**Hand-over after the customer visit: high-torque servo**

The customer builds robot arms and large model cars. Their present steering and joint servos strip or overheat. They want a standard-size, high-torque digital servo: a one-axis position actuator that follows the pulse from a radio receiver. They will take 10,000 a year.

**Ratings, at 8.4 V**
- Stall torque 3.43 N·m (35 kg·cm), for up to a second at a time, also with a linkage pulling on a 20 mm arm.
- Steady torque 1.15 N·m.
- Speed 500°/s unloaded, travel 180°.
- No more than 1° of free play at the arm.

**What it must fit**
- A frame opening of 41 x 20.5 mm, with rubber dampers for 4.5 mm open holes on 48.5 x 10 mm. The output axis lies on the long centre line, 14 mm inboard of the nearer pair of holes.
- At most 32 mm of depth below the mounting face and 19 mm of height above it.
- The usual arms: 25-tooth servo spline, 5.9 mm across, held by an M3 screw.
- A three-way receiver plug at 2.54 mm pitch on a 300 mm lead, which leaves low down at the output end. Pulses are 0.5 to 2.5 ms.
- A supply of 4.8 to 8.4 V that gives 7.5 A at most, and that only briefly.

**Mass:** under 95 g without the lead. The servo often rides on a moving arm.

**Surroundings:** outdoors, with dust, splashes and frost. The customer quotes no sealing standard, but water must not reach the electronics.

**Who makes it:** a small precision machining shop that cuts its own gears. Its finest gear cutter is module 0.3, and it cannot grind a bore under 3 mm.

**Design reasoning**

**What a stall does**

The hard case is a stall with the linkage on a 20 mm arm. The shaft then carries 3.43 N·m and a side pull of 3,430 / 20 = 172 N above the case. The steady load is a third of that torque, so strength is set by the stall and heat by the steady load. The frame fixes a body of about 40 x 20 mm, and that width limits the larger gears.

**A ratio caught between speed and torque**

A brushed motor needs simpler electronics, but its brushes wear in constant reversing. I take a bought brushless motor, 16 mm across and 17 long, that runs at 22,500 rpm (2,356 rad/s) on 8.4 V. It gives 8.4 / 2,356 = 3.57 mN·m per ampere. Winding, bridge and lead come to about 1.3 Ω, so it stalls at 6.5 A and 23 mN·m, inside the supply's 7.5 A.

I estimate that a cold or worn gear train passes 0.62 of the torque. The ratio must then be at least 3.43 / (0.023 x 0.62) = 241. Allowing 4% of the speed for friction, 500°/s permits at most 0.96 x 6 x 22,500 / 500 = 259. I settle on 259.6, which gives 499°/s.

**Four stages on two pins**

Three stages would need 6.4:1 each. Even a 10-tooth pinion then wants a 64-tooth wheel, which at module 0.3 is 19.2 mm across its pitch circle. The gear room is 17.8 mm wide. Four spur stages fit: 10:51, 13:51 and 13:51 at module 0.3, and 13:43 at module 0.4.

Separate axles in a row would span 39.55 mm from first centre to last, and the room is only 38.3 mm long. So the first and third gears turn independently on one centre pin, and the second turns on a far pin almost above the motor. The far pin stands on a boss over the motor's pinion. The second wheel is shaped like a hat and goes over that boss.

The motor stands upright below a 3 mm deck. Laid on its side it would need a right-angle stage.

**Teeth that carry 400 N**

The last mesh carries 3,430 / 8.6 = 399 N. Over 4.4 mm of width at module 0.4 that is 227 MPa, and a root factor of about 3.5 makes it 800 MPa. This calls for case-hardened 16MnCr5, which is turned and hobbed soft. The pinions are shifted outward to thicken the rim over the pin: 1.06 mm on the third, 0.74 on the second and 0.5 on the lightly loaded first.

A wheel and pinion cut in one piece would leave the hob no room to run out. Each wheel is therefore separate. It is broached to fit the turned-down teeth of its pinion, then hobbed on that bore so that it runs true. The teeth carry the torque; a light press and retaining compound only hold the wheel in place. The motor's pinion is brass, bonded on the shaft's flat.

The third gear pushes on the centre pin with about 550 N. The pin is 2.5 mm across, hardened and held at both ends. I estimate 480 MPa of bending in it, still to be tested. The gears' bores are too small for the shop to grind, so they are reamed soft, and gauged after hardening.

**An output shaft held above and below its teeth**

Plain bushes would take less room, but they add friction and play. I use two 6 x 13 x 3.5 mm ball bearings. The lower one sits inside the output gear, partly under its teeth, on a fixed post. This saves height and puts the bearing close to the load. The upper one is pressed into the upper case.

The bearing centres are 9 mm apart. The mesh alone puts 328 N on the lower bearing. A pull on the arm in the worst direction adds 116 N, which makes 444 N against a static rating of 440 N. The upper one sees 390 N at most. A larger lower bearing would thin the 1.4 mm of steel between it and the tooth roots, so this stays open: the lower bearing needs a higher static rating in the same space, for instance from more balls and no cage.

The neck below the spline is 5.25 mm across with the M3 hole inside it. Torsion there is 3,430 / 25.4 = 135 MPa.

**Reading the angle at the arm**

A sensor on the motor would miss the play in the gears. A potentiometer below the deck reads the output directly, through the hollow post. Its split D shaft springs into a socket in the output gear. It covers 220°, so 20° is spare at each end, and it turns all the way round without harm. A spring strap of stainless 301 presses it into its pocket.

**A case in three milled pieces**

The gears go in from above and the motor, sensor and board from below, so the case is a body with a deck, an upper case and a cover. Glass-filled nylon is lighter, but it conducts motor heat poorly and creeps under the pins. Steel is too heavy: the aluminium case comes to about 38 g, and the same shape in steel would be about 110 g. The material is 6061-T6, anodised.

Die casting would still leave the bearing and pin seats to machine. At 10,000 a year in a machining shop, I mill all three pieces from bar, each in two set-ups. The upper case's bearing and bush seats are cut in one set-up, as are the body's pin seats and bearing post. The motor's seat is cut from the other side, so the first mesh gets 0.086 mm of backlash to absorb the error.

**Water, wires and the board**

A 0.5 mm O-ring squeezed to 0.4 mm seals each seam, with the case screws outside it. A 6 x 1 mm O-ring seals the shaft, and a rubber grommet the lead. The cooling slots are blind.

One 1 mm board lies under the motor, whose three phase pins and five sensor pins are soldered straight into it. The potentiometer has three looped wires and a keyed plug. No wire crosses a moving joint. The controller must limit the current to a value set on test, 5 to 6.5 A, fall back to 2 A after one second, and cut the drive at 70 °C. When the board's thermistor reads cold, the controller must raise the set value, never past 6.5 A, because stiff grease takes more of the torque; this rule isn't in the design yet.

**Order of assembly and service**

Both pins are pressed into the body. The motor, with its pinion on, goes in from below and is screwed from above, followed by the potentiometer and strap. The lead is threaded through the grommet and soldered to the board. The board is screwed down before the motor's pins are soldered, so that the joints carry no strain. Then come the greased gears, and the upper case, whose countersunk bushes find the pins. The ends of travel are set before the cover closes.

Four screws open the gears and four the board. Changing the motor means opening both ends, as its screws lie under the gears, and unsoldering eight pins.

**Check against the brief**

- Stall torque: 0.023 x 259.6 x 0.62 = 3.7 N·m is available from a cool motor through a worn train, and the current limit trims it to 3.43. A fixed limit set on a new train would give less once that train is worn or cold: at a setting of 5 A, 5 x 0.00357 x 259.6 x 0.62 = 2.9 N·m, which misses the target. The full torque then takes 3.43 / (0.00357 x 259.6 x 0.62) = 6.0 A, so the controller must raise the limit in the cold, only as far as a cold test before release shows and never past 6.5 A. It cannot sense wear: a worn train misses the target until its limit is set again, and a wear test before release must show after how many hours that is due. The winding warms by about 35 K during the second, which cuts the current to 8.4 / 1.46 = 5.8 A and a worn train's torque to 3.3 N·m. That misses, so the motor needs a winding of lower resistance, to be tested. With the 20 mm arm the lower bearing is about 1% over its static rating, a miss until a stronger one is found and tested.
- Steady torque: 1.15 N·m needs 2 A at worst, which is all that the fallback limit allows, and is within the plug's 3 A. In still air 2² x 1.3 = 5.2 W through some 68 cm² of case, at about 12 W/m²K, warms it by 64 K, past the 70 °C cut on a 20 °C day. Missed: the case needs a metal path for heat past the rubber dampers, or the motor less resistance. Heating is to be tested.
- Speed: 499°/s, just short. The motor's maker must guarantee 22,540 rpm for 500°/s. To be tested.
- Travel and pulses: the gears and sensor allow 180°. There is no hard stop, so the limits and the response to the pulses depend on the controller's program. To be tested.
- Free play: the teeth give 0.36°. With pins and bearings I estimate 0.8°, to be tested.
- Frame: the body is 40.5 x 20 mm, with 29 mm below the mounting face and 16.5 above. Met. The grommet stands out 5.2 mm, so the servo goes in tilted, lead first; this is to be tried in the customer's frame.
- Output axis, mounting holes, spline, screw, lead and plug: met.
- Supply: 6.5 A at a stall, met. In frost, which lowers the winding's resistance, or in a sudden reversal only the controller's limit holds it there, which is to be tested. The plug carries more than its steady rating for that one second, which warms a contact by about 16 K. Below 8.4 V, torque and speed fall.
- Mass: estimated at 76 to 84 g without the lead. Met, to be weighed.
- Splashes, dust and frost: to be tested.
- 10,000 a year: not shown. The shop's hours for three case pieces and eight gears must be worked out.

The other weak spots are the 800 MPa at the output gear's tooth roots and the first pinion's thin rim, both to be tried in repeated stalls. The customer must say how many to expect, so that the teeth's fatigue can be worked out.

design.py (build123d, millimetres) builds the pieces and their assembly, and ends with product, the parts list, where each made piece names the folder of its shop programs. Its other words: bodies: what moves as one, the first standing still; joins: how the copies of a body hold; joints: a tree, each at 0 in the pose drawn; flexible: thin and springy; couples: gears, screws, belts and cables; cables: drawn only; order: each copy with the way it comes from, and how far; show: about six seconds of the product at work; yearly: how many are made in a year; spec: the ratings, loads, sizes and flows of such a product; drives: what moves each axis; tools: tool points with their payload. Part 1 of 2:

FILE: design.py
"""Standard-size brushless digital servo, 35 kg cm, 180 degrees, in a milled aluminium case."""

import math
from collections import namedtuple

from build123d import *


# ---- Case, outside
CASE_L, CASE_W, CASE_R = 40.5, 20, 2
COVER_H, BODY_H, UPPER_H = 4.7, 21.8, 12
SEAM_Z = COVER_H + BODY_H
OUTPUT_X = CASE_L / 2 - CASE_W / 2
PANEL_W, PANEL_H, PANEL_END_X, PANEL_R = 16, 1, -15.5, 3
BOSS_D, BOSS_H, SHAFT_HOLE_D = 12, 1.3, 6.2
TOP_H = UPPER_H + PANEL_H + BOSS_H
TOP_CHAMFER, EDGE_BREAK = 0.35, 0.2
LUG_SPAN, LUG_Z, LUG_T, LUG_ROOT_L = 54.5, 2.5, 2.3, 43.2
MOUNT_PITCH, MOUNT_D, MOUNT_SLOT_W = (48.5, 10), 4.5, 3.3  # standard servo mounting, for rubber dampers
SLOT_COUNT, SLOT_W, SLOT_PITCH, SLOT_Z = 5, 1, 2, 6.8
SLOT_REACH, SLOT_DEPTH, SLOT_RUN_OUT_R = 6, 0.7, 8

# ---- Case screws, M2 with a low head
SCREW_PITCH = (36, 15.5)
SCREW_D, SCREW_THREAD_PITCH, SCREW_CLEAR_D = 2, 0.4, 2.2
HEAD_D, HEAD_H, HEAD_KEY, HEAD_SEAT_D = 3.5, 1.3, 1.5, 3.8
TOP_SCREW_L, TOP_SEAT_DEPTH = 16, 1
BOTTOM_SCREW_L, BOTTOM_SEAT_DEPTH = 8, 1.4
CASE_THREAD_L, TAP_LEAD = 5.8, 1.2

# ---- Case, inside: every room is an oval round two centres, OUTPUT_X either side of the middle
ROOM_R, LIP_R, BORE_R, LIP_H = 8.9, 8.88, 8.3, 1.2
CASE_SEAL_CORD, REBATE_R, REBATE_H = 0.5, 9.5, 0.4
DECK_Z, MOTOR_FACE_Z, POT_FACE_Z = 20.1, 17.1, 18.5  # in the main body
FAR_BOSS_D, FAR_BOSS_H, FIRST_WHEEL_ROOM_R = 6.4, 5.65, 7.95
POST_D = 7.4  # foot of the lower bearing's boss
PILLAR_FOOT_W, PILLAR_FOOT_R, PILLAR_TIP_W, PILLAR_TIP_R, WAIST_W = 6.4, 3.2, 3.2, 1.5, 8.2  # two pillars carry the board
COVER_FLOOR, WELL_R, WELL_TOP_Z = 0.8, 8.2, 2.2
LEAD_IN, SMALL_LEAD_IN = 0.3, 0.15

# ---- Gear train: four spur meshes, 259.6 to 1.
# The pinions are shifted out for a thick rim, and their tips are turned down by a share of the module (topping) to keep a land of 0.4 modules.
# At 3.43 N m the root stresses, wheel and pinion with its rim, are 800 and 640 MPa in the last mesh, 710 and 580 in the third, 390 and 520 in the second.
PRESSURE_ANGLE, BACKLASH = 20, 0.05  # the backlash is a share of the module, off each gear's teeth
# The motor's seat and the centre pin's are cut from opposite sides, so the first mesh has more room: a thinner wheel and a deeper pinion.
FIRST_BACKLASH = 0.2
Gear = namedtuple("Gear", "module teeth shift width topping backlash", defaults=[0, BACKLASH])
MOTOR_PINION, FIRST_WHEEL = Gear(0.3, 10, 0.45, 1.4, 0.1), Gear(0.3, 51, -0.5, 1, backlash=FIRST_BACKLASH)
FIRST_PINION, HAT_WHEEL = Gear(0.3, 13, 0.6, 2.7, 0.15), Gear(0.3, 51, -0.6, 1.2)
SECOND_PINION, THIRD_WHEEL = Gear(0.3, 13, 0.6, 4.5, 0.15), Gear(0.3, 51, -0.6, 2.4)
THIRD_PINION, OUTPUT_WHEEL = Gear(0.4, 13, 0.55, 7.3, 0.15), Gear(0.4, 43, -0.55, 4.4)
FINE_STUB_D, COARSE_STUB_D, STUB_PRESS = 4.2, 5.5, 0.01  # turned-down teeth that carry a wheel and its torque
STUB_PROUD = 0.1  # only the pinion's ground end bears on the shim or bush
HAT_D, HAT_H, HAT_HOLLOW_D, HAT_ROOF = 9, 6, 7.2, 1.6
# Both pins are pressed into the body and dowel the upper case. The third gear's 550 N at a stall bend the centre pin by 0.03, at 480 MPa.
CENTRE_PIN_D, CENTRE_PIN_L, CENTRE_SEAT_DEPTH = 2.5, 16, 2.5
FAR_PIN_D, FAR_PIN_L, FAR_SEAT_DEPTH = 2.01, 10, 3
PIN_PRESS, PIN_ROOM, GEAR_PLAY, END_PLAY = 0.01, 0.2, 0.02, 0.05
SHIM_D, SHIM_T, SHIM_PLAY = 3.5, 0.1, 0.1
BUSH_D, BUSH_L, BUSH_FLANGE_D, BUSH_FLANGE_T, BUSH_MOUTH = 3.5, 2.6, 4.7, 0.3, 0.35
BUSH_PRESS, BUSH_PLAY, BUSH_SEAT_DEPTH = 0.02, 0.02, 3.1  # the press closes the bore by 0.01

# ---- Output shaft, from the underside of its skirt
SPLINE_TEETH, SPLINE_L, SPLINE_ROOT_D, SPLINE_LAND, SPLINE_FLOOR = 25, 4.7, 5.3, 0.2, 0.1  # 25T servo spline
SPLINE_D, SPLINE_END_D, SPLINE_CHAMFER_H, OUTPUT_H, OUTPUT_Z = 5.9, 5, 0.8, 19.2, 26.3
ARM_THREAD_D, ARM_THREAD_PITCH, ARM_THREAD_L, ARM_HOLE_L, ARM_MOUTH_D = 3, 0.5, 6, 7.2, 3.5
SKIRT_D, SKIRT_H = 15, 1.6  # holds the lower bearing below the teeth
JOURNAL_Z, SHOULDER_D, SHOULDER_R = 8.9, 6.6, 0.4
RUN_OUT_D, RUN_OUT_R = 5.25, 0.5  # round groove in which the spline ends
SOCKET_DEPTH, SOCKET_BITE, SOCKET_MOUTH_D, SOCKET_PILOT_D, CHIP_ROOM = 3, 0.04, 3.6, 2.4, 3  # the pilot leaves two lands of the flat
BEARING_BORE, BEARING_D, BEARING_W = 6, 13, 3.5
BEARING_SEAT_D, JOURNAL_D = BEARING_D - 0.01, BEARING_BORE - 0.01  # the outer rings are pressed in, the inner ones slide
INNER_RING_D, OUTER_RING_BORE, BALL_D, BALL_COUNT = 8.1, 11, 2, 8
RELIEF_D, RELIEF_H, SLIP = 11, 0.15, 0.01
SHAFT_SEAL_BORE, SHAFT_SEAL_CORD, GLAND_D, GLAND_H = 6, 1, 7.6, 1.1

# ---- Motor
MOTOR_RPM, MOTOR_OHMS = 22500, 1.2  # unloaded at 8.4 V; between two phases
MOTOR_D, MOTOR_L, MOTOR_PILOT_D, MOTOR_PILOT_H, MOTOR_PLAY = 16, 17, 5, 1, 0.2
MOTOR_SHAFT_D, MOTOR_SHAFT_L, MAGNET_D, MAGNET_L, AIR_GAP, END_CAP_T = 1.5, 4.4, 7, 12, 0.2, 0.6
MOTOR_SCREW_D, MOTOR_THREAD_PITCH, MOTOR_SCREW_L, MOTOR_SCREW_PITCH, MOTOR_THREAD_L = 1.6, 0.35, 4, 11, 3
MOTOR_CLEAR_D, MOTOR_SEAT_D, MOTOR_SEAT_DEPTH = 1.8, 4, 1.2
MOTOR_FLAT, PINION_PLAY, PINION_ROOM_D, PINION_ROOM_H = 0.55, 0.02, 4.2, 4.8
PHASE_PINS, PHASE_PIN_D = [(0, 4.2 * k) for k in (-1, 0, 1)], 0.8
HALL_PINS, HALL_PIN_D = [(-6.4, 1.5 * k) for k in (-2, -1, 0, 1, 2)], 0.5
MOTOR_PIN_L = 2.8

# ---- Potentiometer, sunk in its pocket under a spring strap whose leaf presses on its back
POT_W, POT_H, POT_R, POT_PLAY, POT_SUNK = 10, 4.5, 2.3, 0.1, 0.3
POT_PILOT_D, POT_PILOT_H, POT_SHAFT_D, POT_SHAFT_L, POT_FLAT, POT_FLAT_L = 5, 1.2, 3, 9.5, 1, 4
POT_SLIT_W, POT_SLIT_L = 0.5, 3.5
POT_LUGS, POT_LUG_SIZE = [(3.7, 2 * k) for k in (-1, 0, 1)], (0.3, 1, 2)
POT_SHAFT_HOLE_D, PILOT_ROOM = 4, 0.2
STRAP_L, STRAP_W, STRAP_T, CLAMP_PITCH = 16.4, 3.4, 0.5, 13.2
STRAP_BACK, STRAP_BACK_R, LEAF_ROOT, LEAF_W = 7.5, 3, 5, 5  # back and root are measured from the screws
LEAF_BEND_X, LEAF_R, LEAF_ANGLE, LEAF_L = -3.6, 2, 9, 4.8

# ---- Board and lead
BOARD_R, BOARD_T, SHEET_R, SHEET_T, PIN_HOLE_PLAY = 8.5, 1, 8, 0.2, 0.3
BOARD_SCREW_PITCH, BOARD_SCREW_L = 12.4, 5
LEAD_PAD_X, LEAD_PAD_PITCH, LEAD_HOLE_D = 3.5, 2.3, 1.1
SENSOR_AT, SENSOR_PITCH, SENSOR_WIRE_D = (11, -5), 1, 0.6
SENSOR_SOCKET, SENSOR_PLUG, SENSOR_MATED_H, SENSOR_KEY, SENSOR_GRIP = (5, 2.9, 4.25), (4, 2, 5), 6.3, 0.5, 0.04  # JST SH, 3 ways
SENSOR_LOOP_Z, SENSOR_LOOP, SENSOR_BEND_R = 13.8, (6.6, 5), 2  # spare wire, 32 in all, so that the plug reaches the board outside the body
CORE_D = 1.6  # 22 AWG silicone
NOSE_W, NOSE_H, NOSE_L, NOSE_R, NOSE_END_R = 6.4, 3.2, 5.2, 0.5, 0.3
MOUTH_W, MOUTH_H, MOUTH_L = 5.2, 2, 0.8
COLLAR_W, COLLAR_H, COLLAR_L, COLLAR_R = 7.2, 4, 1.3, 0.6
FLANGE_X, GROMMET_SQUEEZE, CORE_GRIP, WEB_T, TONGUE_H = 16.6, 0.3, 0.2, 0.4, 0.8
PLUG_L, PLUG_W, PLUG_T, PLUG_PITCH, PLUG_KEY = 14, 7.8, 2.6, 2.54, 0.6  # JR servo socket
PLUG_GRIP_L, PLUG_GRIP_STEP, PLUG_PIN_HOLE, PLUG_WAY, CONTACT_L, CONTACT_W = 4.5, 0.15, 0.9, 1.8, 9, 1.7

# ---- Places worked out from the sizes
def centres(pinion, wheel):
    return pinion.module * (pinion.teeth + wheel.teeth) / 2


CENTRE_X = OUTPUT_X - centres(THIRD_PINION, OUTPUT_WHEEL)
FAR_X = CENTRE_X - centres(FIRST_PINION, HAT_WHEEL)
MOTOR_X = CENTRE_X - centres(MOTOR_PINION, FIRST_WHEEL)
RATIO = (FIRST_WHEEL.teeth / MOTOR_PINION.teeth * HAT_WHEEL.teeth / FIRST_PINION.teeth
         * THIRD_WHEEL.teeth / SECOND_PINION.teeth * OUTPUT_WHEEL.teeth / THIRD_PINION.teeth)
VAULT_Z = POT_FACE_Z - POT_H - POT_SUNK
LEAF_GAP = (STRAP_L - LEAF_W) / 2 - STRAP_W
JOURNAL_FOOT_Z = OUTPUT_Z - COVER_H
JOURNAL_TOP_Z = JOURNAL_FOOT_Z + BEARING_W - 2 * END_PLAY
BEARING_SEAT_Z = OUTPUT_Z + JOURNAL_Z + BEARING_W + 2 * END_PLAY - SEAM_Z
FAR_BOSS_Z = DECK_Z + FAR_BOSS_H
FIRST_Z = COVER_H + DECK_Z + SHIM_T + END_PLAY
THIRD_Z = FIRST_Z + FIRST_PINION.width + SHIM_T + END_PLAY
SECOND_Z = COVER_H + FAR_BOSS_Z + SHIM_T + END_PLAY
CEILING_Z = THIRD_Z + THIRD_PINION.width + END_PLAY + BUSH_FLANGE_T - SEAM_Z
PIN_SEATS = [(CENTRE_X, DECK_Z, CENTRE_PIN_D - PIN_PRESS, CENTRE_SEAT_DEPTH), (FAR_X, FAR_BOSS_Z, FAR_PIN_D - PIN_PRESS, FAR_SEAT_DEPTH)]
MOTOR_Z, POT_Z = COVER_H + MOTOR_FACE_Z, COVER_H + POT_FACE_Z
LEAD_Z, BOARD_TOP_Z = COVER_H + NOSE_H / 2, COVER_H - LIP_H
CORNERS = [(i * SCREW_PITCH[0] / 2, j * SCREW_PITCH[1] / 2) for i in (-1, 1) for j in (-1, 1)]
MOUNTS = [(i * MOUNT_PITCH[0] / 2, j * MOUNT_PITCH[1] / 2) for i in (-1, 1) for j in (-1, 1)]
MOTOR_SCREWS = [(MOTOR_X, j * MOTOR_SCREW_PITCH / 2) for j in (-1, 1)]
CLAMP_SCREWS = [(OUTPUT_X, j * CLAMP_PITCH / 2) for j in (-1, 1)]
BOARD_SCREWS = [(0, j * BOARD_SCREW_PITCH / 2) for j in (-1, 1)]
PILLAR = [(-PILLAR_FOOT_W / 2, -BORE_R, PILLAR_FOOT_R), (-PILLAR_TIP_W / 2, -WAIST_W / 2, PILLAR_TIP_R),
          (PILLAR_TIP_W / 2, -WAIST_W / 2, PILLAR_TIP_R), (PILLAR_FOOT_W / 2, -BORE_R, PILLAR_FOOT_R)]  # corners and their radii
LEAD_PADS = [(LEAD_PAD_X, LEAD_PAD_PITCH * k) for k in (-1, 0, 1)]
UP, DOWN = (Align.CENTER, Align.CENTER, Align.MIN), (Align.CENTER, Align.CENTER, Align.MAX)


# ---- Sketches that several pieces share
def oval(radius):
    with BuildSketch(mode=Mode.PRIVATE) as sketch:
        SlotCenterToCenter(2 * OUTPUT_X, 2 * radius)
    return sketch.sketch


def tip_d(gear):
    return gear.module * (gear.teeth + 2 + 2 * gear.shift - 2 * gear.topping)


def root_d(gear):
    return gear.module * (gear.teeth - 2.5 + 2 * gear.shift)


def minor_d(pinion):
    """The bore of a wheel, which clears the root fillets of its pinion's stub."""
    return round(root_d(pinion) + 0.5 * pinion.module, 1)


def flank(gear, outside_d):
    """Three points (radius, angle from the tooth's middle) of the involute, from its foot to the tip."""
    pressure = math.radians(PRESSURE_ANGLE)
    base_r = gear.module * gear.teeth / 2 * math.cos(pressure)
    half = (math.pi / 2 + 2 * gear.shift * math.tan(pressure) - gear.backlash) / gear.teeth + math.tan(pressure) - pressure
    foot_r = max(base_r, root_d(gear) / 2)
    radii = (foot_r, (foot_r + outside_d / 2) / 2, outside_d / 2)
    return [(r, half - math.tan(math.acos(base_r / r)) + math.acos(base_r / r)) for r in radii]


def teeth(gear, outside_d=None):
    """The outline of a spur gear with a tooth on +x, cut down to outside_d if that is given."""
    outside_d, root_r, pitch = outside_d or tip_d(gear), root_d(gear) / 2, 2 * math.pi / gear.teeth
    side = flank(gear, outside_d)
    (foot_r, foot_a), tip_a = side[0], side[2][1]
    at = lambda r, a: (r * math.cos(a), r * math.sin(a))
    with BuildLine(mode=Mode.PRIVATE) as tooth:
        for way in (-1, 1):
            ThreePointArc(*[at(r, way * a) for r, a in side])
            if foot_r > root_r:
                Line(at(root_r, way * foot_a), at(foot_r, way * foot_a))
        ThreePointArc(*[at(outside_d / 2, way * tip_a) for way in (-1, 0, 1)])
        ThreePointArc(at(root_r, foot_a), at(root_r, pitch / 2), at(root_r, pitch - foot_a))
    outline = Face(Wire([edge.rotate(Axis.Z, 360 * k / gear.teeth) for k in range(gear.teeth) for edge in tooth.edges()]))
    with BuildSketch(mode=Mode.PRIVATE) as sketch:
        add(outline)
    return sketch.sketch


def serrations():
    """The corners of the spline's section."""
    pitch, tip_r, root_r = 2 * math.pi / SPLINE_TEETH, SPLINE_D / 2, SPLINE_ROOT_D / 2
    land, floor = SPLINE_LAND / SPLINE_D, pitch / 2 - SPLINE_FLOOR / SPLINE_ROOT_D
    tooth = ((root_r, -floor), (tip_r, -land), (tip_r, land), (root_r, floor))
    return [(r * math.cos(k * pitch + a), r * math.sin(k * pitch + a)) for k in range(SPLINE_TEETH) for r, a in tooth]


def flatted(diameter, flat):
    """A D section, its flat at that distance from the axis."""
    with BuildSketch(mode=Mode.PRIVATE) as sketch:
        Circle(diameter / 2)
        with Locations((flat, 0)):
            Rectangle(diameter, diameter, align=(Align.MIN, Align.CENTER), mode=Mode.SUBTRACT)
    return sketch.sketch


def rim(part, z, radius, x=0):
    """The round edge of that radius about (x, 0) at height z."""
    rounds = part.edges().filter_by(GeomType.CIRCLE)
    return [e for e in rounds if abs(e.radius - radius) < 1e-4 and (e.arc_center - Vector(x, 0, z)).length < 1e-4]


def blind_hole(diameter, depth, point_d):
    """A tapped hole down from z = 0, with the cone that its tap drill leaves."""
    cone = point_d / 2 / math.tan(math.radians(70))
    with BuildPart(mode=Mode.PRIVATE) as hole:
        with BuildSketch(Plane.XZ):
            Polygon((0, 0), (0, -depth[1] - cone), (point_d / 2, -depth[1]), (point_d / 2, -depth[0]),
                    (diameter / 2, -depth[0]), (diameter / 2, 0), align=None)
        revolve(axis=Axis.Z)
    return hole.part


# ---- Case
def make_upper_case():
    """Origin in the middle of the upper seam."""
    with BuildPart() as case:
        with BuildSketch(Plane.XY.offset(LUG_Z)):
            RectangleRounded(LUG_SPAN, CASE_W, CASE_R)
            with Locations(*MOUNTS):
                Circle(MOUNT_D / 2, mode=Mode.SUBTRACT)
            with Locations(*[(math.copysign(LUG_SPAN / 2, x), y) for x, y in MOUNTS]):
                Rectangle(LUG_SPAN - MOUNT_PITCH[0], MOUNT_SLOT_W, mode=Mode.SUBTRACT)
        extrude(amount=LUG_T)
        chamfer(case.edges().filter_by(Plane.XY), EDGE_BREAK)
        with Locations((0, 0, LUG_Z)):
            Box(LUG_ROOT_L, CASE_W, LUG_T, align=UP)

        with BuildSketch():
            RectangleRounded(CASE_L, CASE_W, CASE_R)
        extrude(amount=UPPER_H)
        chamfer(case.edges().group_by(Axis.Z)[-1], TOP_CHAMFER)
        with BuildSketch(Plane.XY.offset(UPPER_H)) as panel:
            with Locations((PANEL_END_X, 0)):
                Rectangle(OUTPUT_X - PANEL_END_X, PANEL_W, align=(Align.MIN, Align.CENTER))
            fillet(panel.vertices().group_by(Axis.X)[0], PANEL_R)
            with Locations((OUTPUT_X, 0)):
                Circle(PANEL_W / 2)
        extrude(amount=PANEL_H)
        chamfer(case.edges().group_by(Axis.Z)[-1], TOP_CHAMFER)
        with Locations((OUTPUT_X, 0, UPPER_H + PANEL_H)):
            Cylinder(BOSS_D / 2, BOSS_H, align=UP)
        chamfer(case.edges().group_by(Axis.Z)[-1], TOP_CHAMFER)

        # gear room, and the rebate for the seal round its mouth
        extrude(oval(ROOM_R), CEILING_Z, mode=Mode.SUBTRACT)
        extrude(oval(REBATE_R), REBATE_H, mode=Mode.SUBTRACT)
        # bearing seat, relief for its inner ring, gland of the shaft seal
        with Locations((OUTPUT_X, 0, 0)):
            Cylinder(BEARING_SEAT_D / 2, BEARING_SEAT_Z, align=UP, mode=Mode.SUBTRACT)
            Cylinder(RELIEF_D / 2, BEARING_SEAT_Z + RELIEF_H, align=UP, mode=Mode.SUBTRACT)
            Cylinder(GLAND_D / 2, BEARING_SEAT_Z + RELIEF_H + GLAND_H, align=UP, mode=Mode.SUBTRACT)
            Cylinder(SHAFT_HOLE_D / 2, TOP_H, align=UP, mode=Mode.SUBTRACT)
        chamfer(rim(case, CEILING_Z, BEARING_SEAT_D / 2, OUTPUT_X), LEAD_IN)
        chamfer(rim(case, BEARING_SEAT_Z + RELIEF_H, GLAND_D / 2, OUTPUT_X), SMALL_LEAD_IN)
        # seats of the pin bushes
        for x in (CENTRE_X, FAR_X):
            with Locations((x, 0, CEILING_Z)):
                Cylinder(BUSH_D / 2, BUSH_SEAT_DEPTH, align=UP, mode=Mode.SUBTRACT)
            chamfer(rim(case, CEILING_Z, BUSH_D / 2, x), LEAD_IN)
        with Locations(*[(x, y, UPPER_H) for x, y in CORNERS]):
            CounterBoreHole(SCREW_CLEAR_D / 2, HEAD_SEAT_D / 2, TOP_SEAT_DEPTH)
    return case.part


def slot_run_out():
    return math.sqrt(SLOT_RUN_OUT_R ** 2 - (SLOT_RUN_OUT_R - SLOT_DEPTH) ** 2)


def make_main_body():
    """Origin in the middle of the lower seam."""
    x, y, run = CASE_L / 2, CASE_W / 2, slot_run_out()
    with BuildPart() as body:
        with BuildSketch():
            RectangleRounded(CASE_L, CASE_W, CASE_R)
        extrude(amount=BODY_H)
        # blind cooling slots round the four corners
        with BuildSketch(*[Plane.XY.offset(SLOT_Z + k * SLOT_PITCH) for k in range(SLOT_COUNT)]):
            with BuildLine():
                a = RadiusArc((x - SLOT_REACH, y), (x - SLOT_REACH + run, y - SLOT_DEPTH), -SLOT_RUN_OUT_R)
                b = FilletPolyline(a @ 1, (x - SLOT_DEPTH, y - SLOT_DEPTH), (x - SLOT_DEPTH, y - SLOT_REACH + run), radius=CASE_R - SLOT_DEPTH)
                c = RadiusArc(b @ 1, (x, y - SLOT_REACH), -SLOT_RUN_OUT_R)
                Polyline(c @ 1, (x + 1, y - SLOT_REACH), (x + 1, y + 1), (x - SLOT_REACH, y + 1), a @ 0)
            make_face()
            mirror(about=Plane.XZ)
            mirror(about=Plane.YZ)
        extrude(amount=SLOT_W, dir=(0, 0, 1), mode=Mode.SUBTRACT)

        # lips that locate the upper case and the cover
        with BuildSketch(Plane.XY.offset(-LIP_H)):
            add(oval(LIP_R))
        extrude(amount=BODY_H + 2 * LIP_H)
        for end in (0, -1):
            chamfer(body.edges().group_by(Axis.Z)[end], LEAD_IN)
        with BuildSketch(Plane.XY.offset(DECK_Z)):
            add(oval(BORE_R))
        extrude(amount=BODY_H, mode=Mode.SUBTRACT)

        # bosses of the far pin and the lower bearing, cut back to pass the first wheel
        for at, diameter, top in ((FAR_X, FAR_BOSS_D, FAR_BOSS_Z), (OUTPUT_X, POST_D, JOURNAL_FOOT_Z)):
            with BuildSketch(Plane.XY.offset(DECK_Z)):
                with Locations((at, 0)):
                    Circle(diameter / 2)
                with Locations((CENTRE_X, 0)):
                    Circle(FIRST_WHEEL_ROOM_R, mode=Mode.SUBTRACT)
            extrude(amount=top - DECK_Z)
        with Locations((OUTPUT_X, 0, DECK_Z)):
            Cylinder(JOURNAL_D / 2, JOURNAL_TOP_Z - DECK_Z, align=UP)
        chamfer(rim(body, JOURNAL_TOP_Z, JOURNAL_D / 2, OUTPUT_X), LEAD_IN)
        # seats of the gear pins
        for at, z, diameter, depth in PIN_SEATS:
            with Locations((at, 0, z)):
                Hole(diameter / 2, depth + PIN_ROOM)
            chamfer(rim(body, z, diameter / 2, at), SMALL_LEAD_IN)

        # room under the deck between the board's pillars, with pockets for the motor and the potentiometer
        with BuildSketch(Plane.XY.offset(VAULT_Z)) as room:
            add(oval(BORE_R))
            for way in (1, -1):
                Polygon(*[(way * a, way * b) for a, b, r in PILLAR[::-1]], align=None, mode=Mode.SUBTRACT)
            for a, b, r in PILLAR:
                fillet([v for v in room.vertices() if abs(v.X - a) < SLIP], r)
        extrude(amount=-BODY_H, mode=Mode.SUBTRACT)
        with Locations((MOTOR_X, 0, 0)):
            Cylinder((MOTOR_D + MOTOR_PLAY) / 2, MOTOR_FACE_Z, align=UP, mode=Mode.SUBTRACT)
            Cylinder(MOTOR_PILOT_D / 2, MOTOR_FACE_Z + MOTOR_PILOT_H + PILOT_ROOM, align=UP, mode=Mode.SUBTRACT)
            Cylinder(PINION_ROOM_D / 2, MOTOR_FACE_Z + PINION_ROOM_H, align=UP, mode=Mode.SUBTRACT)
        with Locations(*[(*at, DECK_Z) for at in MOTOR_SCREWS]):
            CounterBoreHole(MOTOR_CLEAR_D / 2, MOTOR_SEAT_D / 2, MOTOR_SEAT_DEPTH, DECK_Z - MOTOR_FACE_Z)
        with BuildSketch():
            with Locations((OUTPUT_X, 0)):
                RectangleRounded(POT_W + POT_PLAY, POT_W + POT_PLAY, POT_R)
        extrude(amount=POT_FACE_Z, mode=Mode.SUBTRACT)
        with Locations((OUTPUT_X, 0, 0)):
            Cylinder(POT_PILOT_D / 2, POT_FACE_Z + POT_PILOT_H + PILOT_ROOM, align=UP, mode=Mode.SUBTRACT)
            Cylinder(POT_SHAFT_HOLE_D / 2, JOURNAL_TOP_Z, align=UP, mode=Mode.SUBTRACT)
        # notch that squeezes the grommet
        with Locations((x, 0, NOSE_H - GROMMET_SQUEEZE)):
            Box(2 * (x - FLANGE_X), NOSE_W - GROMMET_SQUEEZE, NOSE_H + LIP_H, align=DOWN, mode=Mode.SUBTRACT)

        core_d = SCREW_D - SCREW_THREAD_PITCH
        with Locations(*[Location((*at, z), (turn, 0, 0)) for at in CORNERS for z, turn in ((BODY_H, 0), (0, 180))]):
            add(blind_hole(SCREW_D, (CASE_THREAD_L, CASE_THREAD_L + TAP_LEAD), core_d), mode=Mode.SUBTRACT)
        # M2 for the board, and M1.6 through the deck for the potentiometer's strap
        with Locations(*[Location((*at, -LIP_H), (180, 0, 0)) for at in BOARD_SCREWS]):
            add(blind_hole(SCREW_D, (CASE_THREAD_L, CASE_THREAD_L + TAP_LEAD), core_d), mode=Mode.SUBTRACT)
        with Locations(*[(*at, DECK_Z) for at in CLAMP_SCREWS]):
            Hole(MOTOR_SCREW_D / 2, DECK_Z - VAULT_Z)
    return body.part


def make_bottom_cover():
    with BuildPart() as cover:
        with BuildSketch():
            RectangleRounded(CASE_L, CASE_W, CASE_R)
        extrude(amount=COVER_H)
        chamfer(cover.edges().group_by(Axis.Z)[0], EDGE_BREAK)
        # well, room for the board and the lip, and rebate for the seal
        for radius, z in ((WELL_R, COVER_FLOOR), (ROOM_R, WELL_TOP_Z), (REBATE_R, COVER_H - REBATE_H)):
            with BuildSketch(Plane.XY.offset(z)):
                add(oval(radius))
            extrude(amount=COVER_H, mode=Mode.SUBTRACT)
        with Locations(*[Location((*at, 0), (180, 0, 0)) for at in CORNERS]):
            CounterBoreHole(SCREW_CLEAR_D / 2, HEAD_SEAT_D / 2, BOTTOM_SEAT_DEPTH)
    return cover.part


# ---- Gears
def make_output_gear():
    """Origin on the axis, in the underside of the skirt."""
    spline_z = OUTPUT_H - SPLINE_L
    socket_z = BEARING_W + RELIEF_H
    with BuildPart() as gear:
        with BuildSketch(Plane.XY.offset(spline_z - RUN_OUT_R)):
            Polygon(*serrations(), align=None)
        extrude(amount=SPLINE_L + RUN_OUT_R)
        with BuildSketch(Plane.XZ):
            clear_r = SPLINE_D - SPLINE_END_D / 2
            Polygon((SPLINE_END_D / 2, OUTPUT_H), (clear_r, OUTPUT_H - 2 * SPLINE_CHAMFER_H), (clear_r, OUTPUT_H), align=None)
        revolve(axis=Axis.Z, mode=Mode.SUBTRACT)
        # skirt, gear, shoulder, and journal for the upper bearing and the seal
        Cylinder(SKIRT_D / 2, SKIRT_H, align=UP)
        with BuildSketch(Plane.XY.offset(SKIRT_H)):
            add(teeth(OUTPUT_WHEEL))
        extrude(amount=OUTPUT_WHEEL.width, dir=(0, 0, 1))
        Cylinder(SHOULDER_D / 2, JOURNAL_Z, align=UP)
        fillet(rim(gear, SKIRT_H + OUTPUT_WHEEL.width, SHOULDER_D / 2), SHOULDER_R)
        Cylinder(JOURNAL_D / 2, spline_z - RUN_OUT_R, align=UP)
        with Locations((0, 0, spline_z - RUN_OUT_R)):
            Torus(RUN_OUT_D / 2 + RUN_OUT_R, RUN_OUT_R, mode=Mode.SUBTRACT)
        # seat of the lower bearing, and D socket for the potentiometer with room for the broach's chips
        Cylinder(BEARING_SEAT_D / 2, BEARING_W, align=UP, mode=Mode.SUBTRACT)
        chamfer(rim(gear, 0, BEARING_SEAT_D / 2), LEAD_IN)
        Cylinder(RELIEF_D / 2, socket_z, align=UP, mode=Mode.SUBTRACT)
        extrude(flatted(POT_SHAFT_D, POT_FLAT - SOCKET_BITE), socket_z + SOCKET_DEPTH, mode=Mode.SUBTRACT)
        with Locations((0, 0, socket_z)):
            Cone(SOCKET_MOUTH_D / 2, 0, SOCKET_MOUTH_D / 2, align=UP, mode=Mode.SUBTRACT)
            Cylinder(SOCKET_PILOT_D / 2, SOCKET_DEPTH + CHIP_ROOM, align=UP, mode=Mode.SUBTRACT)
        # M3 for the arm's screw
        with Locations((0, 0, OUTPUT_H)):
            add(blind_hole(ARM_THREAD_D, (ARM_THREAD_L, ARM_HOLE_L), ARM_THREAD_D - ARM_THREAD_PITCH), mode=Mode.SUBTRACT)
        chamfer(rim(gear, OUTPUT_H, ARM_THREAD_D / 2), (ARM_MOUTH_D - ARM_THREAD_D) / 2)
    return gear.part


def make_pinion(gear, stub_d, hub_l, pin_d):
    """A pinion whose teeth are turned down at the end z = 0, as a spline for its wheel"""
    with BuildPart() as pinion:
        extrude(teeth(gear), gear.width, dir=(0, 0, 1))
        with BuildSketch():
            Circle(tip_d(gear))
            Circle(stub_d / 2, mode=Mode.SUBTRACT)
        extrude(amount=hub_l + STUB_PROUD, mode=Mode.SUBTRACT)
        Hole((pin_d + GEAR_PLAY) / 2)
    return pinion.part


def make_first_pinion():
    return make_pinion(FIRST_PINION, FINE_STUB_D, FIRST_WHEEL.width, CENTRE_PIN_D)


def make_second_pinion():
    return make_pinion(SECOND_PINION, FINE_STUB_D, HAT_ROOF, FAR_PIN_D)


def make_third_pinion():
    return make_pinion(THIRD_PINION, COARSE_STUB_D, THIRD_WHEEL.width, CENTRE_PIN_D)


def make_wheel(gear, pinion, stub_d):
    """A flat wheel, broached to the stub teeth of its pinion"""
    with BuildPart() as wheel:
        extrude(teeth(gear), gear.width, dir=(0, 0, 1))
        extrude(teeth(pinion, stub_d - STUB_PRESS), gear.width, dir=(0, 0, 1), mode=Mode.SUBTRACT)
        Hole(minor_d(pinion) / 2)
    return wheel.part


def make_first_wheel():
    return make_wheel(FIRST_WHEEL, FIRST_PINION, FINE_STUB_D)


def make_third_wheel():
    return make_wheel(THIRD_WHEEL, THIRD_PINION, COARSE_STUB_D)


def make_hat_wheel():
    """The second wheel, hollow to go over the far pin's boss"""
    with BuildPart() as hat:
        extrude(teeth(HAT_WHEEL), HAT_WHEEL.width, dir=(0, 0, 1))
        Cylinder(HAT_D / 2, HAT_H, align=UP)
        chamfer(rim(hat, HAT_H, HAT_D / 2), 2 * EDGE_BREAK)
        Cylinder(HAT_HOLLOW_D / 2, HAT_H - HAT_ROOF, align=UP, mode=Mode.SUBTRACT)
        extrude(teeth(SECOND_PINION, FINE_STUB_D - STUB_PRESS), HAT_H, dir=(0, 0, 1), mode=Mode.SUBTRACT)
        Hole(minor_d(SECOND_PINION) / 2)
    return hat.part


def make_motor_pinion():
    """Driven by the flat of the motor's shaft"""
    with BuildPart() as pinion:
        extrude(teeth(MOTOR_PINION), MOTOR_PINION.width, dir=(0, 0, 1))
        extrude(flatted(MOTOR_SHAFT_D + PINION_PLAY, MOTOR_FLAT + PINION_PLAY / 2), MOTOR_PINION.width, mode=Mode.SUBTRACT)
    return pinion.part


def make_bush(pin_d):
    """Origin under the flange, which is the gear's thrust face and is countersunk to find the pin"""
    with BuildPart() as bush:
        Cylinder((BUSH_D + BUSH_PRESS) / 2, BUSH_L, align=DOWN)
        chamfer(bush.edges().sort_by(Axis.Z)[0], SMALL_LEAD_IN)
        Cylinder(BUSH_FLANGE_D / 2, BUSH_FLANGE_T, align=UP)
        Hole((pin_d + BUSH_PLAY) / 2)
        chamfer(rim(bush, BUSH_FLANGE_T, (pin_d + BUSH_PLAY) / 2), BUSH_MOUTH)
    return bush.part


def make_pin_bush():
    return make_bush(CENTRE_PIN_D)


def make_far_pin_bush():
    return make_bush(FAR_PIN_D)


# ---- Strap, board, insulator, grommet
def make_clamp_strap():
    """Origin between its screws. The arms and the leaf between them spring together; the leaf is drawn free, into the potentiometer"""
    with BuildPart() as strap:
        with BuildSketch() as flat:
            with Locations((-STRAP_BACK, 0)):
                Rectangle(STRAP_BACK + STRAP_W / 2, STRAP_L, align=(Align.MIN, Align.CENTER))
            fillet(flat.vertices().group_by(Axis.X)[-1], STRAP_W / 2)
            fillet(flat.vertices().group_by(Axis.X)[0], STRAP_BACK_R)
            with GridLocations(0, LEAF_W + LEAF_GAP, 1, 2):
                SlotOverall(2 * LEAF_ROOT, LEAF_GAP, mode=Mode.SUBTRACT)
            with Locations((LEAF_BEND_X, 0)):
                Rectangle(STRAP_L, LEAF_W + 2 * LEAF_GAP, align=(Align.MIN, Align.CENTER), mode=Mode.SUBTRACT)
            with GridLocations(0, CLAMP_PITCH, 1, 2):
                Circle(MOTOR_CLEAR_D / 2, mode=Mode.SUBTRACT)
        extrude(amount=STRAP_T)
        with BuildSketch(Plane.XZ):
            with BuildLine():
                bends = [JernArc((LEAF_BEND_X, z), (1, 0), LEAF_R + STRAP_T - z, LEAF_ANGLE) for z in (0, STRAP_T)]
                tips = [PolarLine(bend @ 1, LEAF_L, LEAF_ANGLE) @ 1 for bend in bends]
                Line(*[bend @ 0 for bend in bends])
                Line(*tips)
            make_face()
        extrude(amount=LEAF_W / 2, both=True)
    return strap.part


def make_control_board():
    with BuildPart() as board:
        with BuildSketch():
            add(oval(BOARD_R))
            for pins, diameter in ((PHASE_PINS, PHASE_PIN_D), (HALL_PINS, HALL_PIN_D)):
                with Locations(*[(MOTOR_X + x, y) for x, y in pins]):
                    Circle((diameter + PIN_HOLE_PLAY) / 2, mode=Mode.SUBTRACT)
            for pads, diameter in ((LEAD_PADS, LEAD_HOLE_D), (BOARD_SCREWS, SCREW_CLEAR_D)):
                with Locations(*pads):
                    Circle(diameter / 2, mode=Mode.SUBTRACT)
        extrude(amount=BOARD_T)
    return board.part


def make_insulating_sheet():
    with BuildPart() as sheet:
        extrude(oval(SHEET_R), SHEET_T)
    return sheet.part


def lead_way():
    """The way through the grommet, across x: it grips each core and fills the valleys between them."""
    with BuildSketch(Plane.YZ, mode=Mode.PRIVATE) as sketch:
        with GridLocations(CORE_D, 0, 3, 1):
            Circle((CORE_D - CORE_GRIP) / 2)
        Rectangle(2 * CORE_D, WEB_T)
    return sketch.sketch


def lead_mouth():
    """The end of that way, which stands clear of the cores."""
    with BuildSketch(Plane.YZ.offset(NOSE_L - MOUTH_L), mode=Mode.PRIVATE) as sketch:
        RectangleRounded(MOUTH_W, MOUTH_H, NOSE_END_R)
    return sketch.sketch


def make_grommet(hollow=True):
    """Origin on the lead's middle core, in the case's end face."""
    inner_x = FLANGE_X - CASE_L / 2
    with BuildPart() as grommet:
        # inner flange, curved to lie on the case's wall
        with BuildSketch(Plane.YZ.offset(inner_x)):
            RectangleRounded(COLLAR_W, COLLAR_H, COLLAR_R)
        extrude(amount=-inner_x)
        with Locations((OUTPUT_X - CASE_L / 2, 0, 0)):
            Cylinder(BORE_R, 2 * COLLAR_H, mode=Mode.INTERSECT)
        # tongue that fills the gap in the body's lip and holds the case seal out on its arc
        with BuildSketch(Plane.XY.offset(-NOSE_H / 2)):
            with Locations((inner_x, 0)):
                Rectangle(-inner_x, NOSE_W, align=(Align.MIN, Align.CENTER))
            with Locations((OUTPUT_X - CASE_L / 2, 0)):
                Circle(LIP_R, mode=Mode.INTERSECT)
        extrude(amount=-TONGUE_H)
        # waist, square to fill the corners of the case's notch
        Box(-inner_x, NOSE_W, NOSE_H, align=(Align.MAX, Align.CENTER, Align.CENTER))
        with BuildSketch(Plane.YZ):
            RectangleRounded(NOSE_W, NOSE_H, NOSE_R)
        extrude(amount=NOSE_L)
        fillet(grommet.edges().group_by(Axis.X)[-1], NOSE_END_R)
        with BuildSketch(Plane.YZ):
            RectangleRounded(COLLAR_W, COLLAR_H, COLLAR_R)
        extrude(amount=COLLAR_L)
        fillet(grommet.faces().filter_by(Plane.YZ).filter_by_position(Axis.X, COLLAR_L - 0.01, COLLAR_L + 0.01)[0].outer_wire().edges(), EDGE_BREAK)
        if hollow:
            extrude(lead_way(), 2 * NOSE_L, both=True, mode=Mode.SUBTRACT)
            extrude(lead_mouth(), NOSE_L, mode=Mode.SUBTRACT)
    return grommet.part


# ---- Bought parts
def make_socket_screw(diameter, length, head_d, head_h, key):
    with BuildPart() as screw:
        Cylinder(head_d / 2, head_h, align=UP)
        fillet(screw.edges().sort_by(Axis.Z)[-1], EDGE_BREAK)
        Cylinder(diameter / 2, length, align=DOWN)
        chamfer(screw.edges().sort_by(Axis.Z)[0], EDGE_BREAK)
        with BuildSketch(Plane.XY.offset(head_h)):
            RegularPolygon(key / 2, 6, major_radius=False)
        extrude(amount=-0.7 * head_h, mode=Mode.SUBTRACT)
    return screw.part


def make_top_screw():
    return make_socket_screw(SCREW_D, TOP_SCREW_L, HEAD_D, HEAD_H, HEAD_KEY)


def make_bottom_screw():
    return make_socket_screw(SCREW_D, BOTTOM_SCREW_L, HEAD_D, HEAD_H, HEAD_KEY)


def make_motor_screw():
    return make_socket_screw(MOTOR_SCREW_D, MOTOR_SCREW_L, 3, 1.6, 1.5)  # ISO 4762 M1.6


def make_clamp_screw():
    return make_motor_screw()


def make_board_screw():
    return make_socket_screw(SCREW_D, BOARD_SCREW_L, HEAD_D, HEAD_H, HEAD_KEY)


def make_gear_pin(diameter, length):
    with BuildPart() as pin:
        Cylinder(diameter / 2, length, align=UP)
        chamfer(pin.edges().filter_by(GeomType.CIRCLE), LEAD_IN)
    return pin.part


def make_centre_pin():
    return make_gear_pin(CENTRE_PIN_D, CENTRE_PIN_L)


def make_far_pin():
    return make_gear_pin(FAR_PIN_D, FAR_PIN_L)


def make_shim(pin_d):
    with BuildPart() as shim:
        Cylinder(SHIM_D / 2, SHIM_T, align=UP)
        Hole(round(pin_d + SHIM_PLAY, 1) / 2)
    return shim.part


def make_centre_shim():
    return make_shim(CENTRE_PIN_D)


def make_far_shim():
    return make_shim(FAR_PIN_D)


def make_bearing_inner_ring():
    with BuildPart() as ring:
        Cylinder(INNER_RING_D / 2, BEARING_W, align=UP)
        Hole(BEARING_BORE / 2)
        with Locations((0, 0, BEARING_W / 2)):
            Torus((BEARING_BORE + BEARING_D) / 4, BALL_D / 2 + SLIP, mode=Mode.SUBTRACT)
    return ring.part

def make_bearing_outer_ring():
    """The balls, which orbit in a cage, are drawn as part of this ring"""
    with BuildPart() as ring:
        Cylinder(BEARING_D / 2, BEARING_W, align=UP)
        Hole(OUTER_RING_BORE / 2)
        with Locations((0, 0, BEARING_W / 2)):
            with PolarLocations((BEARING_BORE + BEARING_D) / 4, BALL_COUNT):
                Sphere(BALL_D / 2, rotation=(0, 0, 90))
    return ring.part


def make_shaft_seal():
    """Drawn free; it is squeezed by a fifth between the journal and its gland"""
    with BuildPart() as seal:
        Torus((SHAFT_SEAL_BORE + SHAFT_SEAL_CORD) / 2, SHAFT_SEAL_CORD / 2)
    return seal.part


def make_case_seal():
    """An O-ring stretched round the lip and the grommet's tongue, drawn round although it is squeezed by a fifth"""
    radius = LIP_R + CASE_SEAL_CORD / 2
    with BuildPart() as seal:
        with BuildSketch(Plane.YZ):
            with Locations((radius, 0)):
                Circle(CASE_SEAL_CORD / 2)
        sweep(path=oval(radius).wire())
    return seal.part


def make_motor_stator():
    """Can, windings and Hall board; origin in the front face."""
    with BuildPart() as stator:
        Cylinder(MOTOR_D / 2, MOTOR_L, align=DOWN)
        Cylinder((MOTOR_PILOT_D - 2 * SLIP) / 2, MOTOR_PILOT_H, align=UP)
        chamfer([stator.edges().filter_by(GeomType.CIRCLE).sort_by(Axis.Z)[k] for k in (0, -1)] + rim(stator, 0, MOTOR_D / 2), LEAD_IN)
        with Locations((0, 0, -MOTOR_L / 2)):
            Cylinder(MAGNET_D / 2 + AIR_GAP, MAGNET_L + 2 * END_PLAY, mode=Mode.SUBTRACT)
        with Locations((0, 0, END_CAP_T - MOTOR_L)):
            Cylinder(MOTOR_SHAFT_D / 2 + SLIP, 2 * MOTOR_L, align=UP, mode=Mode.SUBTRACT)
        with Locations(*[(0, y) for x, y in MOTOR_SCREWS]):
            Hole(MOTOR_SCREW_D / 2, MOTOR_THREAD_L)
        for pins, diameter in ((PHASE_PINS, PHASE_PIN_D), (HALL_PINS, HALL_PIN_D)):
            with Locations(*[(x, y, -MOTOR_L) for x, y in pins]):
                Cylinder(diameter / 2, MOTOR_PIN_L, align=DOWN)
    return stator.part


def make_motor_rotor():
    """The end of the shaft's flat is the pinion's stop."""
    with BuildPart() as rotor:
        with Locations((0, 0, MOTOR_SHAFT_L)):
            Cylinder(MOTOR_SHAFT_D / 2, MOTOR_SHAFT_L + MOTOR_L - END_CAP_T - 2 * END_PLAY, align=DOWN)
        chamfer(rotor.edges().sort_by(Axis.Z)[-1], SMALL_LEAD_IN)
        with Locations((MOTOR_FLAT, 0, MOTOR_SHAFT_L)):
            Box(MOTOR_SHAFT_D, MOTOR_SHAFT_D, MOTOR_PINION.width, align=(Align.MIN, Align.CENTER, Align.MAX), mode=Mode.SUBTRACT)
        with Locations((0, 0, -MOTOR_L / 2)):
            Cylinder(MAGNET_D / 2, MAGNET_L)
    return rotor.part


def make_potentiometer_body():
    """Origin in the face that lies on the deck."""
    with BuildPart() as pot:
        with BuildSketch():
            RectangleRounded(POT_W, POT_W, POT_R)
        extrude(amount=-POT_H)
        chamfer(pot.edges().group_by(Axis.Z)[-1], LEAD_IN)
        Cylinder((POT_PILOT_D - 4 * SLIP) / 2, POT_PILOT_H, align=UP)
        chamfer(pot.edges().sort_by(Axis.Z)[-1], LEAD_IN)
        Hole(POT_SHAFT_D / 2 + 2 * SLIP, POT_H - 1)
        with Locations((0, 0, -POT_H / 2)):
            Cylinder(POT_W / 3 + AIR_GAP, 1 + 2 * END_PLAY, mode=Mode.SUBTRACT)
        with Locations(*[(x, y, -POT_H) for x, y in POT_LUGS]):
            Box(*POT_LUG_SIZE, align=DOWN)
    return pot.part


def make_potentiometer_shaft():
    """With the wiper's disc. The split end, 0.15 wider when free, springs in the output gear's socket with 3 N: it slides there, and has no play."""
    with BuildPart() as shaft:
        with Locations((0, 0, POT_SHAFT_L)):
            Cylinder(POT_SHAFT_D / 2, POT_SHAFT_L + POT_H - 1.2, align=DOWN)
        chamfer(shaft.edges().sort_by(Axis.Z)[-1], LEAD_IN)
        with Locations((POT_FLAT, 0, POT_SHAFT_L)):
            Box(POT_SHAFT_D, POT_SHAFT_D, POT_FLAT_L, align=(Align.MIN, Align.CENTER, Align.MAX), mode=Mode.SUBTRACT)
        with Locations((0, 0, POT_SHAFT_L)):
            Box(POT_SLIT_W, 2 * POT_SHAFT_D, POT_SLIT_L, align=DOWN, mode=Mode.SUBTRACT)
        with Locations((0, 0, -POT_H / 2)):
            Cylinder(POT_W / 3, 1)
    return shaft.part


def sensor_key(grip=0):
    """The section of the sensor's plug, which goes into its socket one way round and is held by friction."""
    with BuildSketch(mode=Mode.PRIVATE) as sketch:
        Rectangle(SENSOR_PLUG[0] - grip, SENSOR_PLUG[1] - grip)
        chamfer(sketch.vertices().group_by(Axis.Y)[0], SENSOR_KEY)
    return sketch.sketch


def make_sensor_socket():
    with BuildPart() as socket:
        Box(*SENSOR_SOCKET, align=UP)
        with BuildSketch(Plane.XY.offset(SENSOR_MATED_H - SENSOR_PLUG[2])):
            add(sensor_key(SENSOR_GRIP))
        extrude(amount=SENSOR_PLUG[2], mode=Mode.SUBTRACT)
    return socket.part


def make_sensor_plug():
    """Origin in the face that the wires enter."""
    with BuildPart() as plug:
        extrude(sensor_key(), -SENSOR_PLUG[2])
        chamfer(plug.edges().group_by(Axis.Z)[0], LEAD_IN)
        Box(SENSOR_SOCKET[0], SENSOR_PLUG[1], SENSOR_KEY, align=DOWN)
    return plug.part


def make_plug_housing():
    """The lead enters at x = 0, the mouths are at x = PLUG_L."""
    ways = [(PLUG_PITCH * k, 0) for k in (-1, 0, 1)]
    with BuildPart() as plug:
        with BuildSketch(Plane.YZ) as section:
            Rectangle(PLUG_W, PLUG_T)
            chamfer(section.vertices().group_by(Axis.Y)[0], PLUG_KEY)
        extrude(amount=PLUG_L)
        chamfer(plug.edges().group_by(Axis.X)[-1], EDGE_BREAK)
        with BuildSketch(Plane.YZ):
            Rectangle(PLUG_W + 2 * PLUG_GRIP_STEP, PLUG_T + 2 * PLUG_GRIP_STEP)
        extrude(amount=PLUG_GRIP_L)
        with BuildSketch(Plane.YZ):
            with Locations(*ways):
                Rectangle(PLUG_WAY, PLUG_WAY)
        extrude(amount=PLUG_L - 1, mode=Mode.SUBTRACT)
        with BuildSketch(Plane.YZ.offset(PLUG_L)):
            with Locations(*ways):
                Rectangle(PLUG_PIN_HOLE, PLUG_PIN_HOLE)
        extrude(amount=-1, mode=Mode.SUBTRACT)
        chamfer([e for w in plug.faces().sort_by(Axis.X)[-1].inner_wires() for e in w.edges()], LEAD_IN)
        # windows of the contacts' latches
        with Locations(*[(PLUG_L - 5, y, 0) for y, z in ways]):
            Box(2.5, 1.3, PLUG_T, align=DOWN, mode=Mode.SUBTRACT)
    return plug.part


def make_plug_contact():
    with BuildPart() as contact:
        Box(CONTACT_L, CONTACT_W, CONTACT_W, align=(Align.MAX, Align.CENTER, Align.CENTER))
        Box(2 * CONTACT_L - 5, 0.7, 0.7, mode=Mode.SUBTRACT)
    return contact.part


# ---- How the gears stand in mesh
def meshed(angle, gear, mate, toward):
    """The turn of the mate, which lies in the direction toward from a gear that is turned by angle."""
    return toward + 180 + 180 / mate.teeth - (angle - toward) * gear.teeth / mate.teeth


THIRD_TURN = meshed(0, OUTPUT_WHEEL, THIRD_PINION, 180)
SECOND_TURN = meshed(THIRD_TURN, THIRD_WHEEL, SECOND_PINION, 180)
FIRST_TURN = meshed(SECOND_TURN, HAT_WHEEL, FIRST_PINION, 0)
MOTOR_TURN = meshed(FIRST_TURN, FIRST_WHEEL, MOTOR_PINION, 180)

# ---- The lead, 300 from the grommet to the plug's mouth, folded into a hank behind the servo
HANK = Plane(origin=(19.5, 40.5, 14.2), x_dir=(-16, 8, 5), z_dir=(2, -1, 8))
PLUG = Plane(origin=(26, 25, 6.1), x_dir=(5, -12, -4.9), z_dir=(24.5, -58.8, 169))
LEAD_CORNERS = [  # place, radius of the bend
    ((LEAD_PAD_X, 0, BOARD_TOP_Z), 0), ((LEAD_PAD_X, 0, 12), 5.1), ((15.3, 0, LEAD_Z), 5.1), ((28, 0, LEAD_Z), 12),
    ((42.5, 0, 7.5), 9), ((39, 21, 6.3), 12),
    *[(HANK.from_local_coords(at), radius) for at, radius in (
        ((-9, -0.8, 0), 12), ((7, -0.8, 0), 15), ((27.5, -6, 2.2), 5.2), ((26.5, 9, 4), 5.2), ((5, 0.8, 0.5), 15), ((-7, 0.8, -0.5), 12),
        ((-32, -1.5, -2), 5.2), ((-31, 12, -3.2), 5.2), ((-6, 2.4, -1), 12), ((5, 2.4, -0.5), 15), ((28.5, 10.5, -0.8), 6.5), ((32.5, -8, 0.4), 6.5),
        ((6, -2.4, -0.5), 15), ((-6.5, -2.4, -1), 7))],
    (PLUG.from_local_coords((-5, 0, 0)), 9), (PLUG.from_local_coords((PLUG_L - 1 - CONTACT_L, 0, 0)), 0)]
TIE_R, TIE_L, TIE_TURNS, TIE_D, TIE_END_L, TIE_END_D = 4.5, 7.5, 2.5, 2.2, 7, 1.2


def blend(stations, s):
    """The value at s of a list of (distance, value), eased from each to the next."""
    for (s0, v0), (s1, v1) in zip(stations, stations[1:]):
        if s <= s1:
            return v0 + (v1 - v0) * (1 - math.cos(math.pi * max(s - s0, 0) / (s1 - s0))) / 2
    return stations[-1][1]


def bent(bends):
    """Straights and arcs through corners (place, radius)."""
    corners = [Vector(at) for at, radius in bends]
    edges, start = [], corners[0]
    for before, corner, after, (_, radius) in zip(corners, corners[1:], corners[2:], bends[1:]):
        way_in, way_out = (corner - before).normalized(), (after - corner).normalized()
        reach = radius * math.tan(math.radians(way_in.get_angle(way_out)) / 2)
        edges.append(Edge.make_line(start, corner - way_in * reach))
        start = corner + way_out * reach
        edges.append(Edge.make_tangent_arc(corner - way_in * reach, way_in, start))
    return [*edges, Edge.make_line(start, corners[-1])]


def lead_core(k, step=3):
    """Core -1, 0 or 1 of the flat lead: it lies flat in the case and at the plug, and on edge in the hank."""
    path = bent(LEAD_CORNERS)
    end = sum(edge.length for edge in path)
    roll = [(0, 90), (28, 90), (58, 0), (end - 30, 0), (end - 5, 90)]
    pitch = [(0, LEAD_PAD_PITCH), (14, CORE_D), (end - 17, CORE_D), (end - 4, PLUG_PITCH)]

    def point(edge, start, t):
        s, way = start + t * edge.length, edge % t
        side = Vector(0, -1, 0) if s < roll[1][0] else way.cross(Vector(0, 0, 1)).normalized()
        angle = math.radians(blend(roll, s))
        return edge @ t + (side.cross(way) * math.cos(angle) - side * math.sin(angle)) * k * blend(pitch, s)

    through, start = [], 0
    for edge in path:
        count = round(edge.length / step)
        for t in [n / count for n in range(count)] + [1] * (edge is path[-1]) or [0] * (start == 0):
            way = point(edge, start, min(t + 0.01, 1)) - point(edge, start, max(t - 0.01, 0))
            through.append(["frame", tuple(point(edge, start, t)), tuple(way.normalized())])
        start += edge.length
    return through


def twist_tie():
    helix = HANK.location * Location((-TIE_L / 2, 0, 0), (0, 90, 180)) * Edge.make_helix(TIE_L / TIE_TURNS, TIE_L, TIE_R)
    return [["frame", tuple(helix @ t), tuple(helix % t)] for t in (n / (8 * TIE_TURNS) for n in range(round(8 * TIE_TURNS) + 1))]


def tie_end(end):
    """The free end 0 or -1 of the twist tie."""
    body, at, way = twist_tie()[end]
    way = Vector(way) * (1 if end else -1)
    return [[body, at, tuple(way)], [body, tuple(Vector(at) + way * TIE_END_L), tuple(way)]]


def sensor_wire(k):
    """Wire -1, 0 or 1, from its lug round a loop under the potentiometer and down into the plug."""
    (x, y), z, (reach, side) = POT_LUGS[k + 1], SENSOR_LOOP_Z - k * SENSOR_WIRE_D, SENSOR_LOOP
    plug_x, plug_y = SENSOR_AT[0] + k * SENSOR_PITCH, SENSOR_AT[1]
    corners = [(OUTPUT_X + x, y, POT_Z - POT_H - POT_LUG_SIZE[2]), (OUTPUT_X + x, y, z), (OUTPUT_X, side + k * SENSOR_WIRE_D, z),
               (OUTPUT_X - reach, side, z), (OUTPUT_X - reach, -side, z), (plug_x, plug_y, z), (plug_x, plug_y, BOARD_TOP_Z + SENSOR_MATED_H)]
    path = bent([(at, SENSOR_BEND_R) for at in corners])
    return [["frame", tuple(edge @ t), tuple(edge % t)] for edge in path for t in (0, 1)[:1 + (edge is path[-1])]]


if __name__ == "__main__":
    FLIP = (180, 0, 0)
    shim, inner_ring, outer_ring = make_centre_shim(), make_bearing_inner_ring(), make_bearing_outer_ring()
    top_screw, bottom_screw, motor_screw = make_top_screw(), make_bottom_screw(), make_motor_screw()
    case_seal, contact, clamp_screw, board_screw = make_case_seal(), make_plug_contact(), make_clamp_screw(), make_board_screw()
    third_top = Location((CENTRE_X, 0, THIRD_Z + THIRD_PINION.width), (0, 0, THIRD_TURN)) * Location((0, 0, 0), FLIP)
    bearing_heights = (SEAM_Z + BEARING_SEAT_Z - BEARING_W, OUTPUT_Z)
    assembly = Compound(children=[
        Location((0, 0, COVER_H)) * make_main_body(),  # Main body-1
        Location((0, 0, SEAM_Z)) * make_upper_case(),  # Upper case-1
        Location((0, 0, 0)) * make_bottom_cover(),  # Bottom cover-1
        Location((OUTPUT_X, 0, OUTPUT_Z)) * make_output_gear(),  # Output gear-1
        third_top * make_third_pinion(),  # Third pinion-1
        third_top * Location((0, 0, STUB_PROUD)) * make_third_wheel(),  # Third wheel-1
        Location((FAR_X, 0, SECOND_Z), (0, 0, SECOND_TURN)) * make_second_pinion(),  # Second pinion-1
        Location((FAR_X, 0, SECOND_Z + STUB_PROUD + HAT_ROOF - HAT_H), (0, 0, SECOND_TURN)) * make_hat_wheel(),  # Hat wheel-1
        Location((CENTRE_X, 0, FIRST_Z), (0, 0, FIRST_TURN)) * make_first_pinion(),  # First pinion-1
        Location((CENTRE_X, 0, FIRST_Z + STUB_PROUD), (0, 0, FIRST_TURN)) * make_first_wheel(),  # First wheel-1
        Location((MOTOR_X, 0, MOTOR_Z + MOTOR_SHAFT_L - MOTOR_PINION.width), (0, 0, MOTOR_TURN)) * make_motor_pinion(),  # Motor pinion-1
        Location((CENTRE_X, 0, SEAM_Z + CEILING_Z), FLIP) * make_pin_bush(),  # Pin bush-1
        Location((FAR_X, 0, SEAM_Z + CEILING_Z), FLIP) * make_far_pin_bush(),  # Far pin bush-1
        Location((CENTRE_X, 0, COVER_H + DECK_Z - CENTRE_SEAT_DEPTH)) * make_centre_pin(),  # Centre pin-1
        Location((FAR_X, 0, COVER_H + FAR_BOSS_Z - FAR_SEAT_DEPTH)) * make_far_pin(),  # Far pin-1
        *[Location((CENTRE_X, 0, z)) * shim for z in (COVER_H + DECK_Z, FIRST_Z + FIRST_PINION.width)],  # Centre shim
        Location((FAR_X, 0, COVER_H + FAR_BOSS_Z)) * make_far_shim(),  # Far shim-1
        *[Location((OUTPUT_X, 0, z)) * inner_ring for z in bearing_heights],  # Bearing inner ring
        *[Location((OUTPUT_X, 0, z)) * outer_ring for z in bearing_heights],  # Bearing outer ring
        Location((OUTPUT_X, 0, SEAM_Z + BEARING_SEAT_Z + RELIEF_H + GLAND_H / 2)) * make_shaft_seal(),  # Shaft seal-1
        *[Location((0, 0, z)) * case_seal for z in (SEAM_Z + REBATE_H / 2, COVER_H - REBATE_H / 2)],  # Case seal
        Location((MOTOR_X, 0, MOTOR_Z)) * make_motor_stator(),  # Motor stator-1
        Location((MOTOR_X, 0, MOTOR_Z), (0, 0, MOTOR_TURN)) * make_motor_rotor(),  # Motor rotor-1
        *[Location((*at, COVER_H + DECK_Z - MOTOR_SEAT_DEPTH)) * motor_screw for at in MOTOR_SCREWS],  # Motor screw
        Location((OUTPUT_X, 0, POT_Z)) * make_potentiometer_body(),  # Potentiometer body-1
        Location((OUTPUT_X, 0, POT_Z)) * make_potentiometer_shaft(),  # Potentiometer shaft-1
        Location((OUTPUT_X, 0, COVER_H + VAULT_Z - STRAP_T)) * make_clamp_strap(),  # Clamp strap-1
        *[Location((*at, COVER_H + VAULT_Z - STRAP_T), FLIP) * clamp_screw for at in CLAMP_SCREWS],  # Clamp screw
        Location((0, 0, BOARD_TOP_Z - BOARD_T)) * make_control_board(),  # Control board-1
        *[Location((*at, BOARD_TOP_Z - BOARD_T), FLIP) * board_screw for at in BOARD_SCREWS],  # Board screw
        Location((*SENSOR_AT, BOARD_TOP_Z)) * make_sensor_socket(),  # Sensor socket-1
        Location((*SENSOR_AT, BOARD_TOP_Z + SENSOR_MATED_H)) * make_sensor_plug(),  # Sensor plug-1
        Location((0, 0, COVER_FLOOR)) * make_insulating_sheet(),  # Insulating sheet-1
        Location((CASE_L / 2, 0, LEAD_Z)) * make_grommet(),  # Grommet-1
        *[Location((*at, SEAM_Z + UPPER_H - TOP_SEAT_DEPTH)) * top_screw for at in CORNERS],  # Top screw
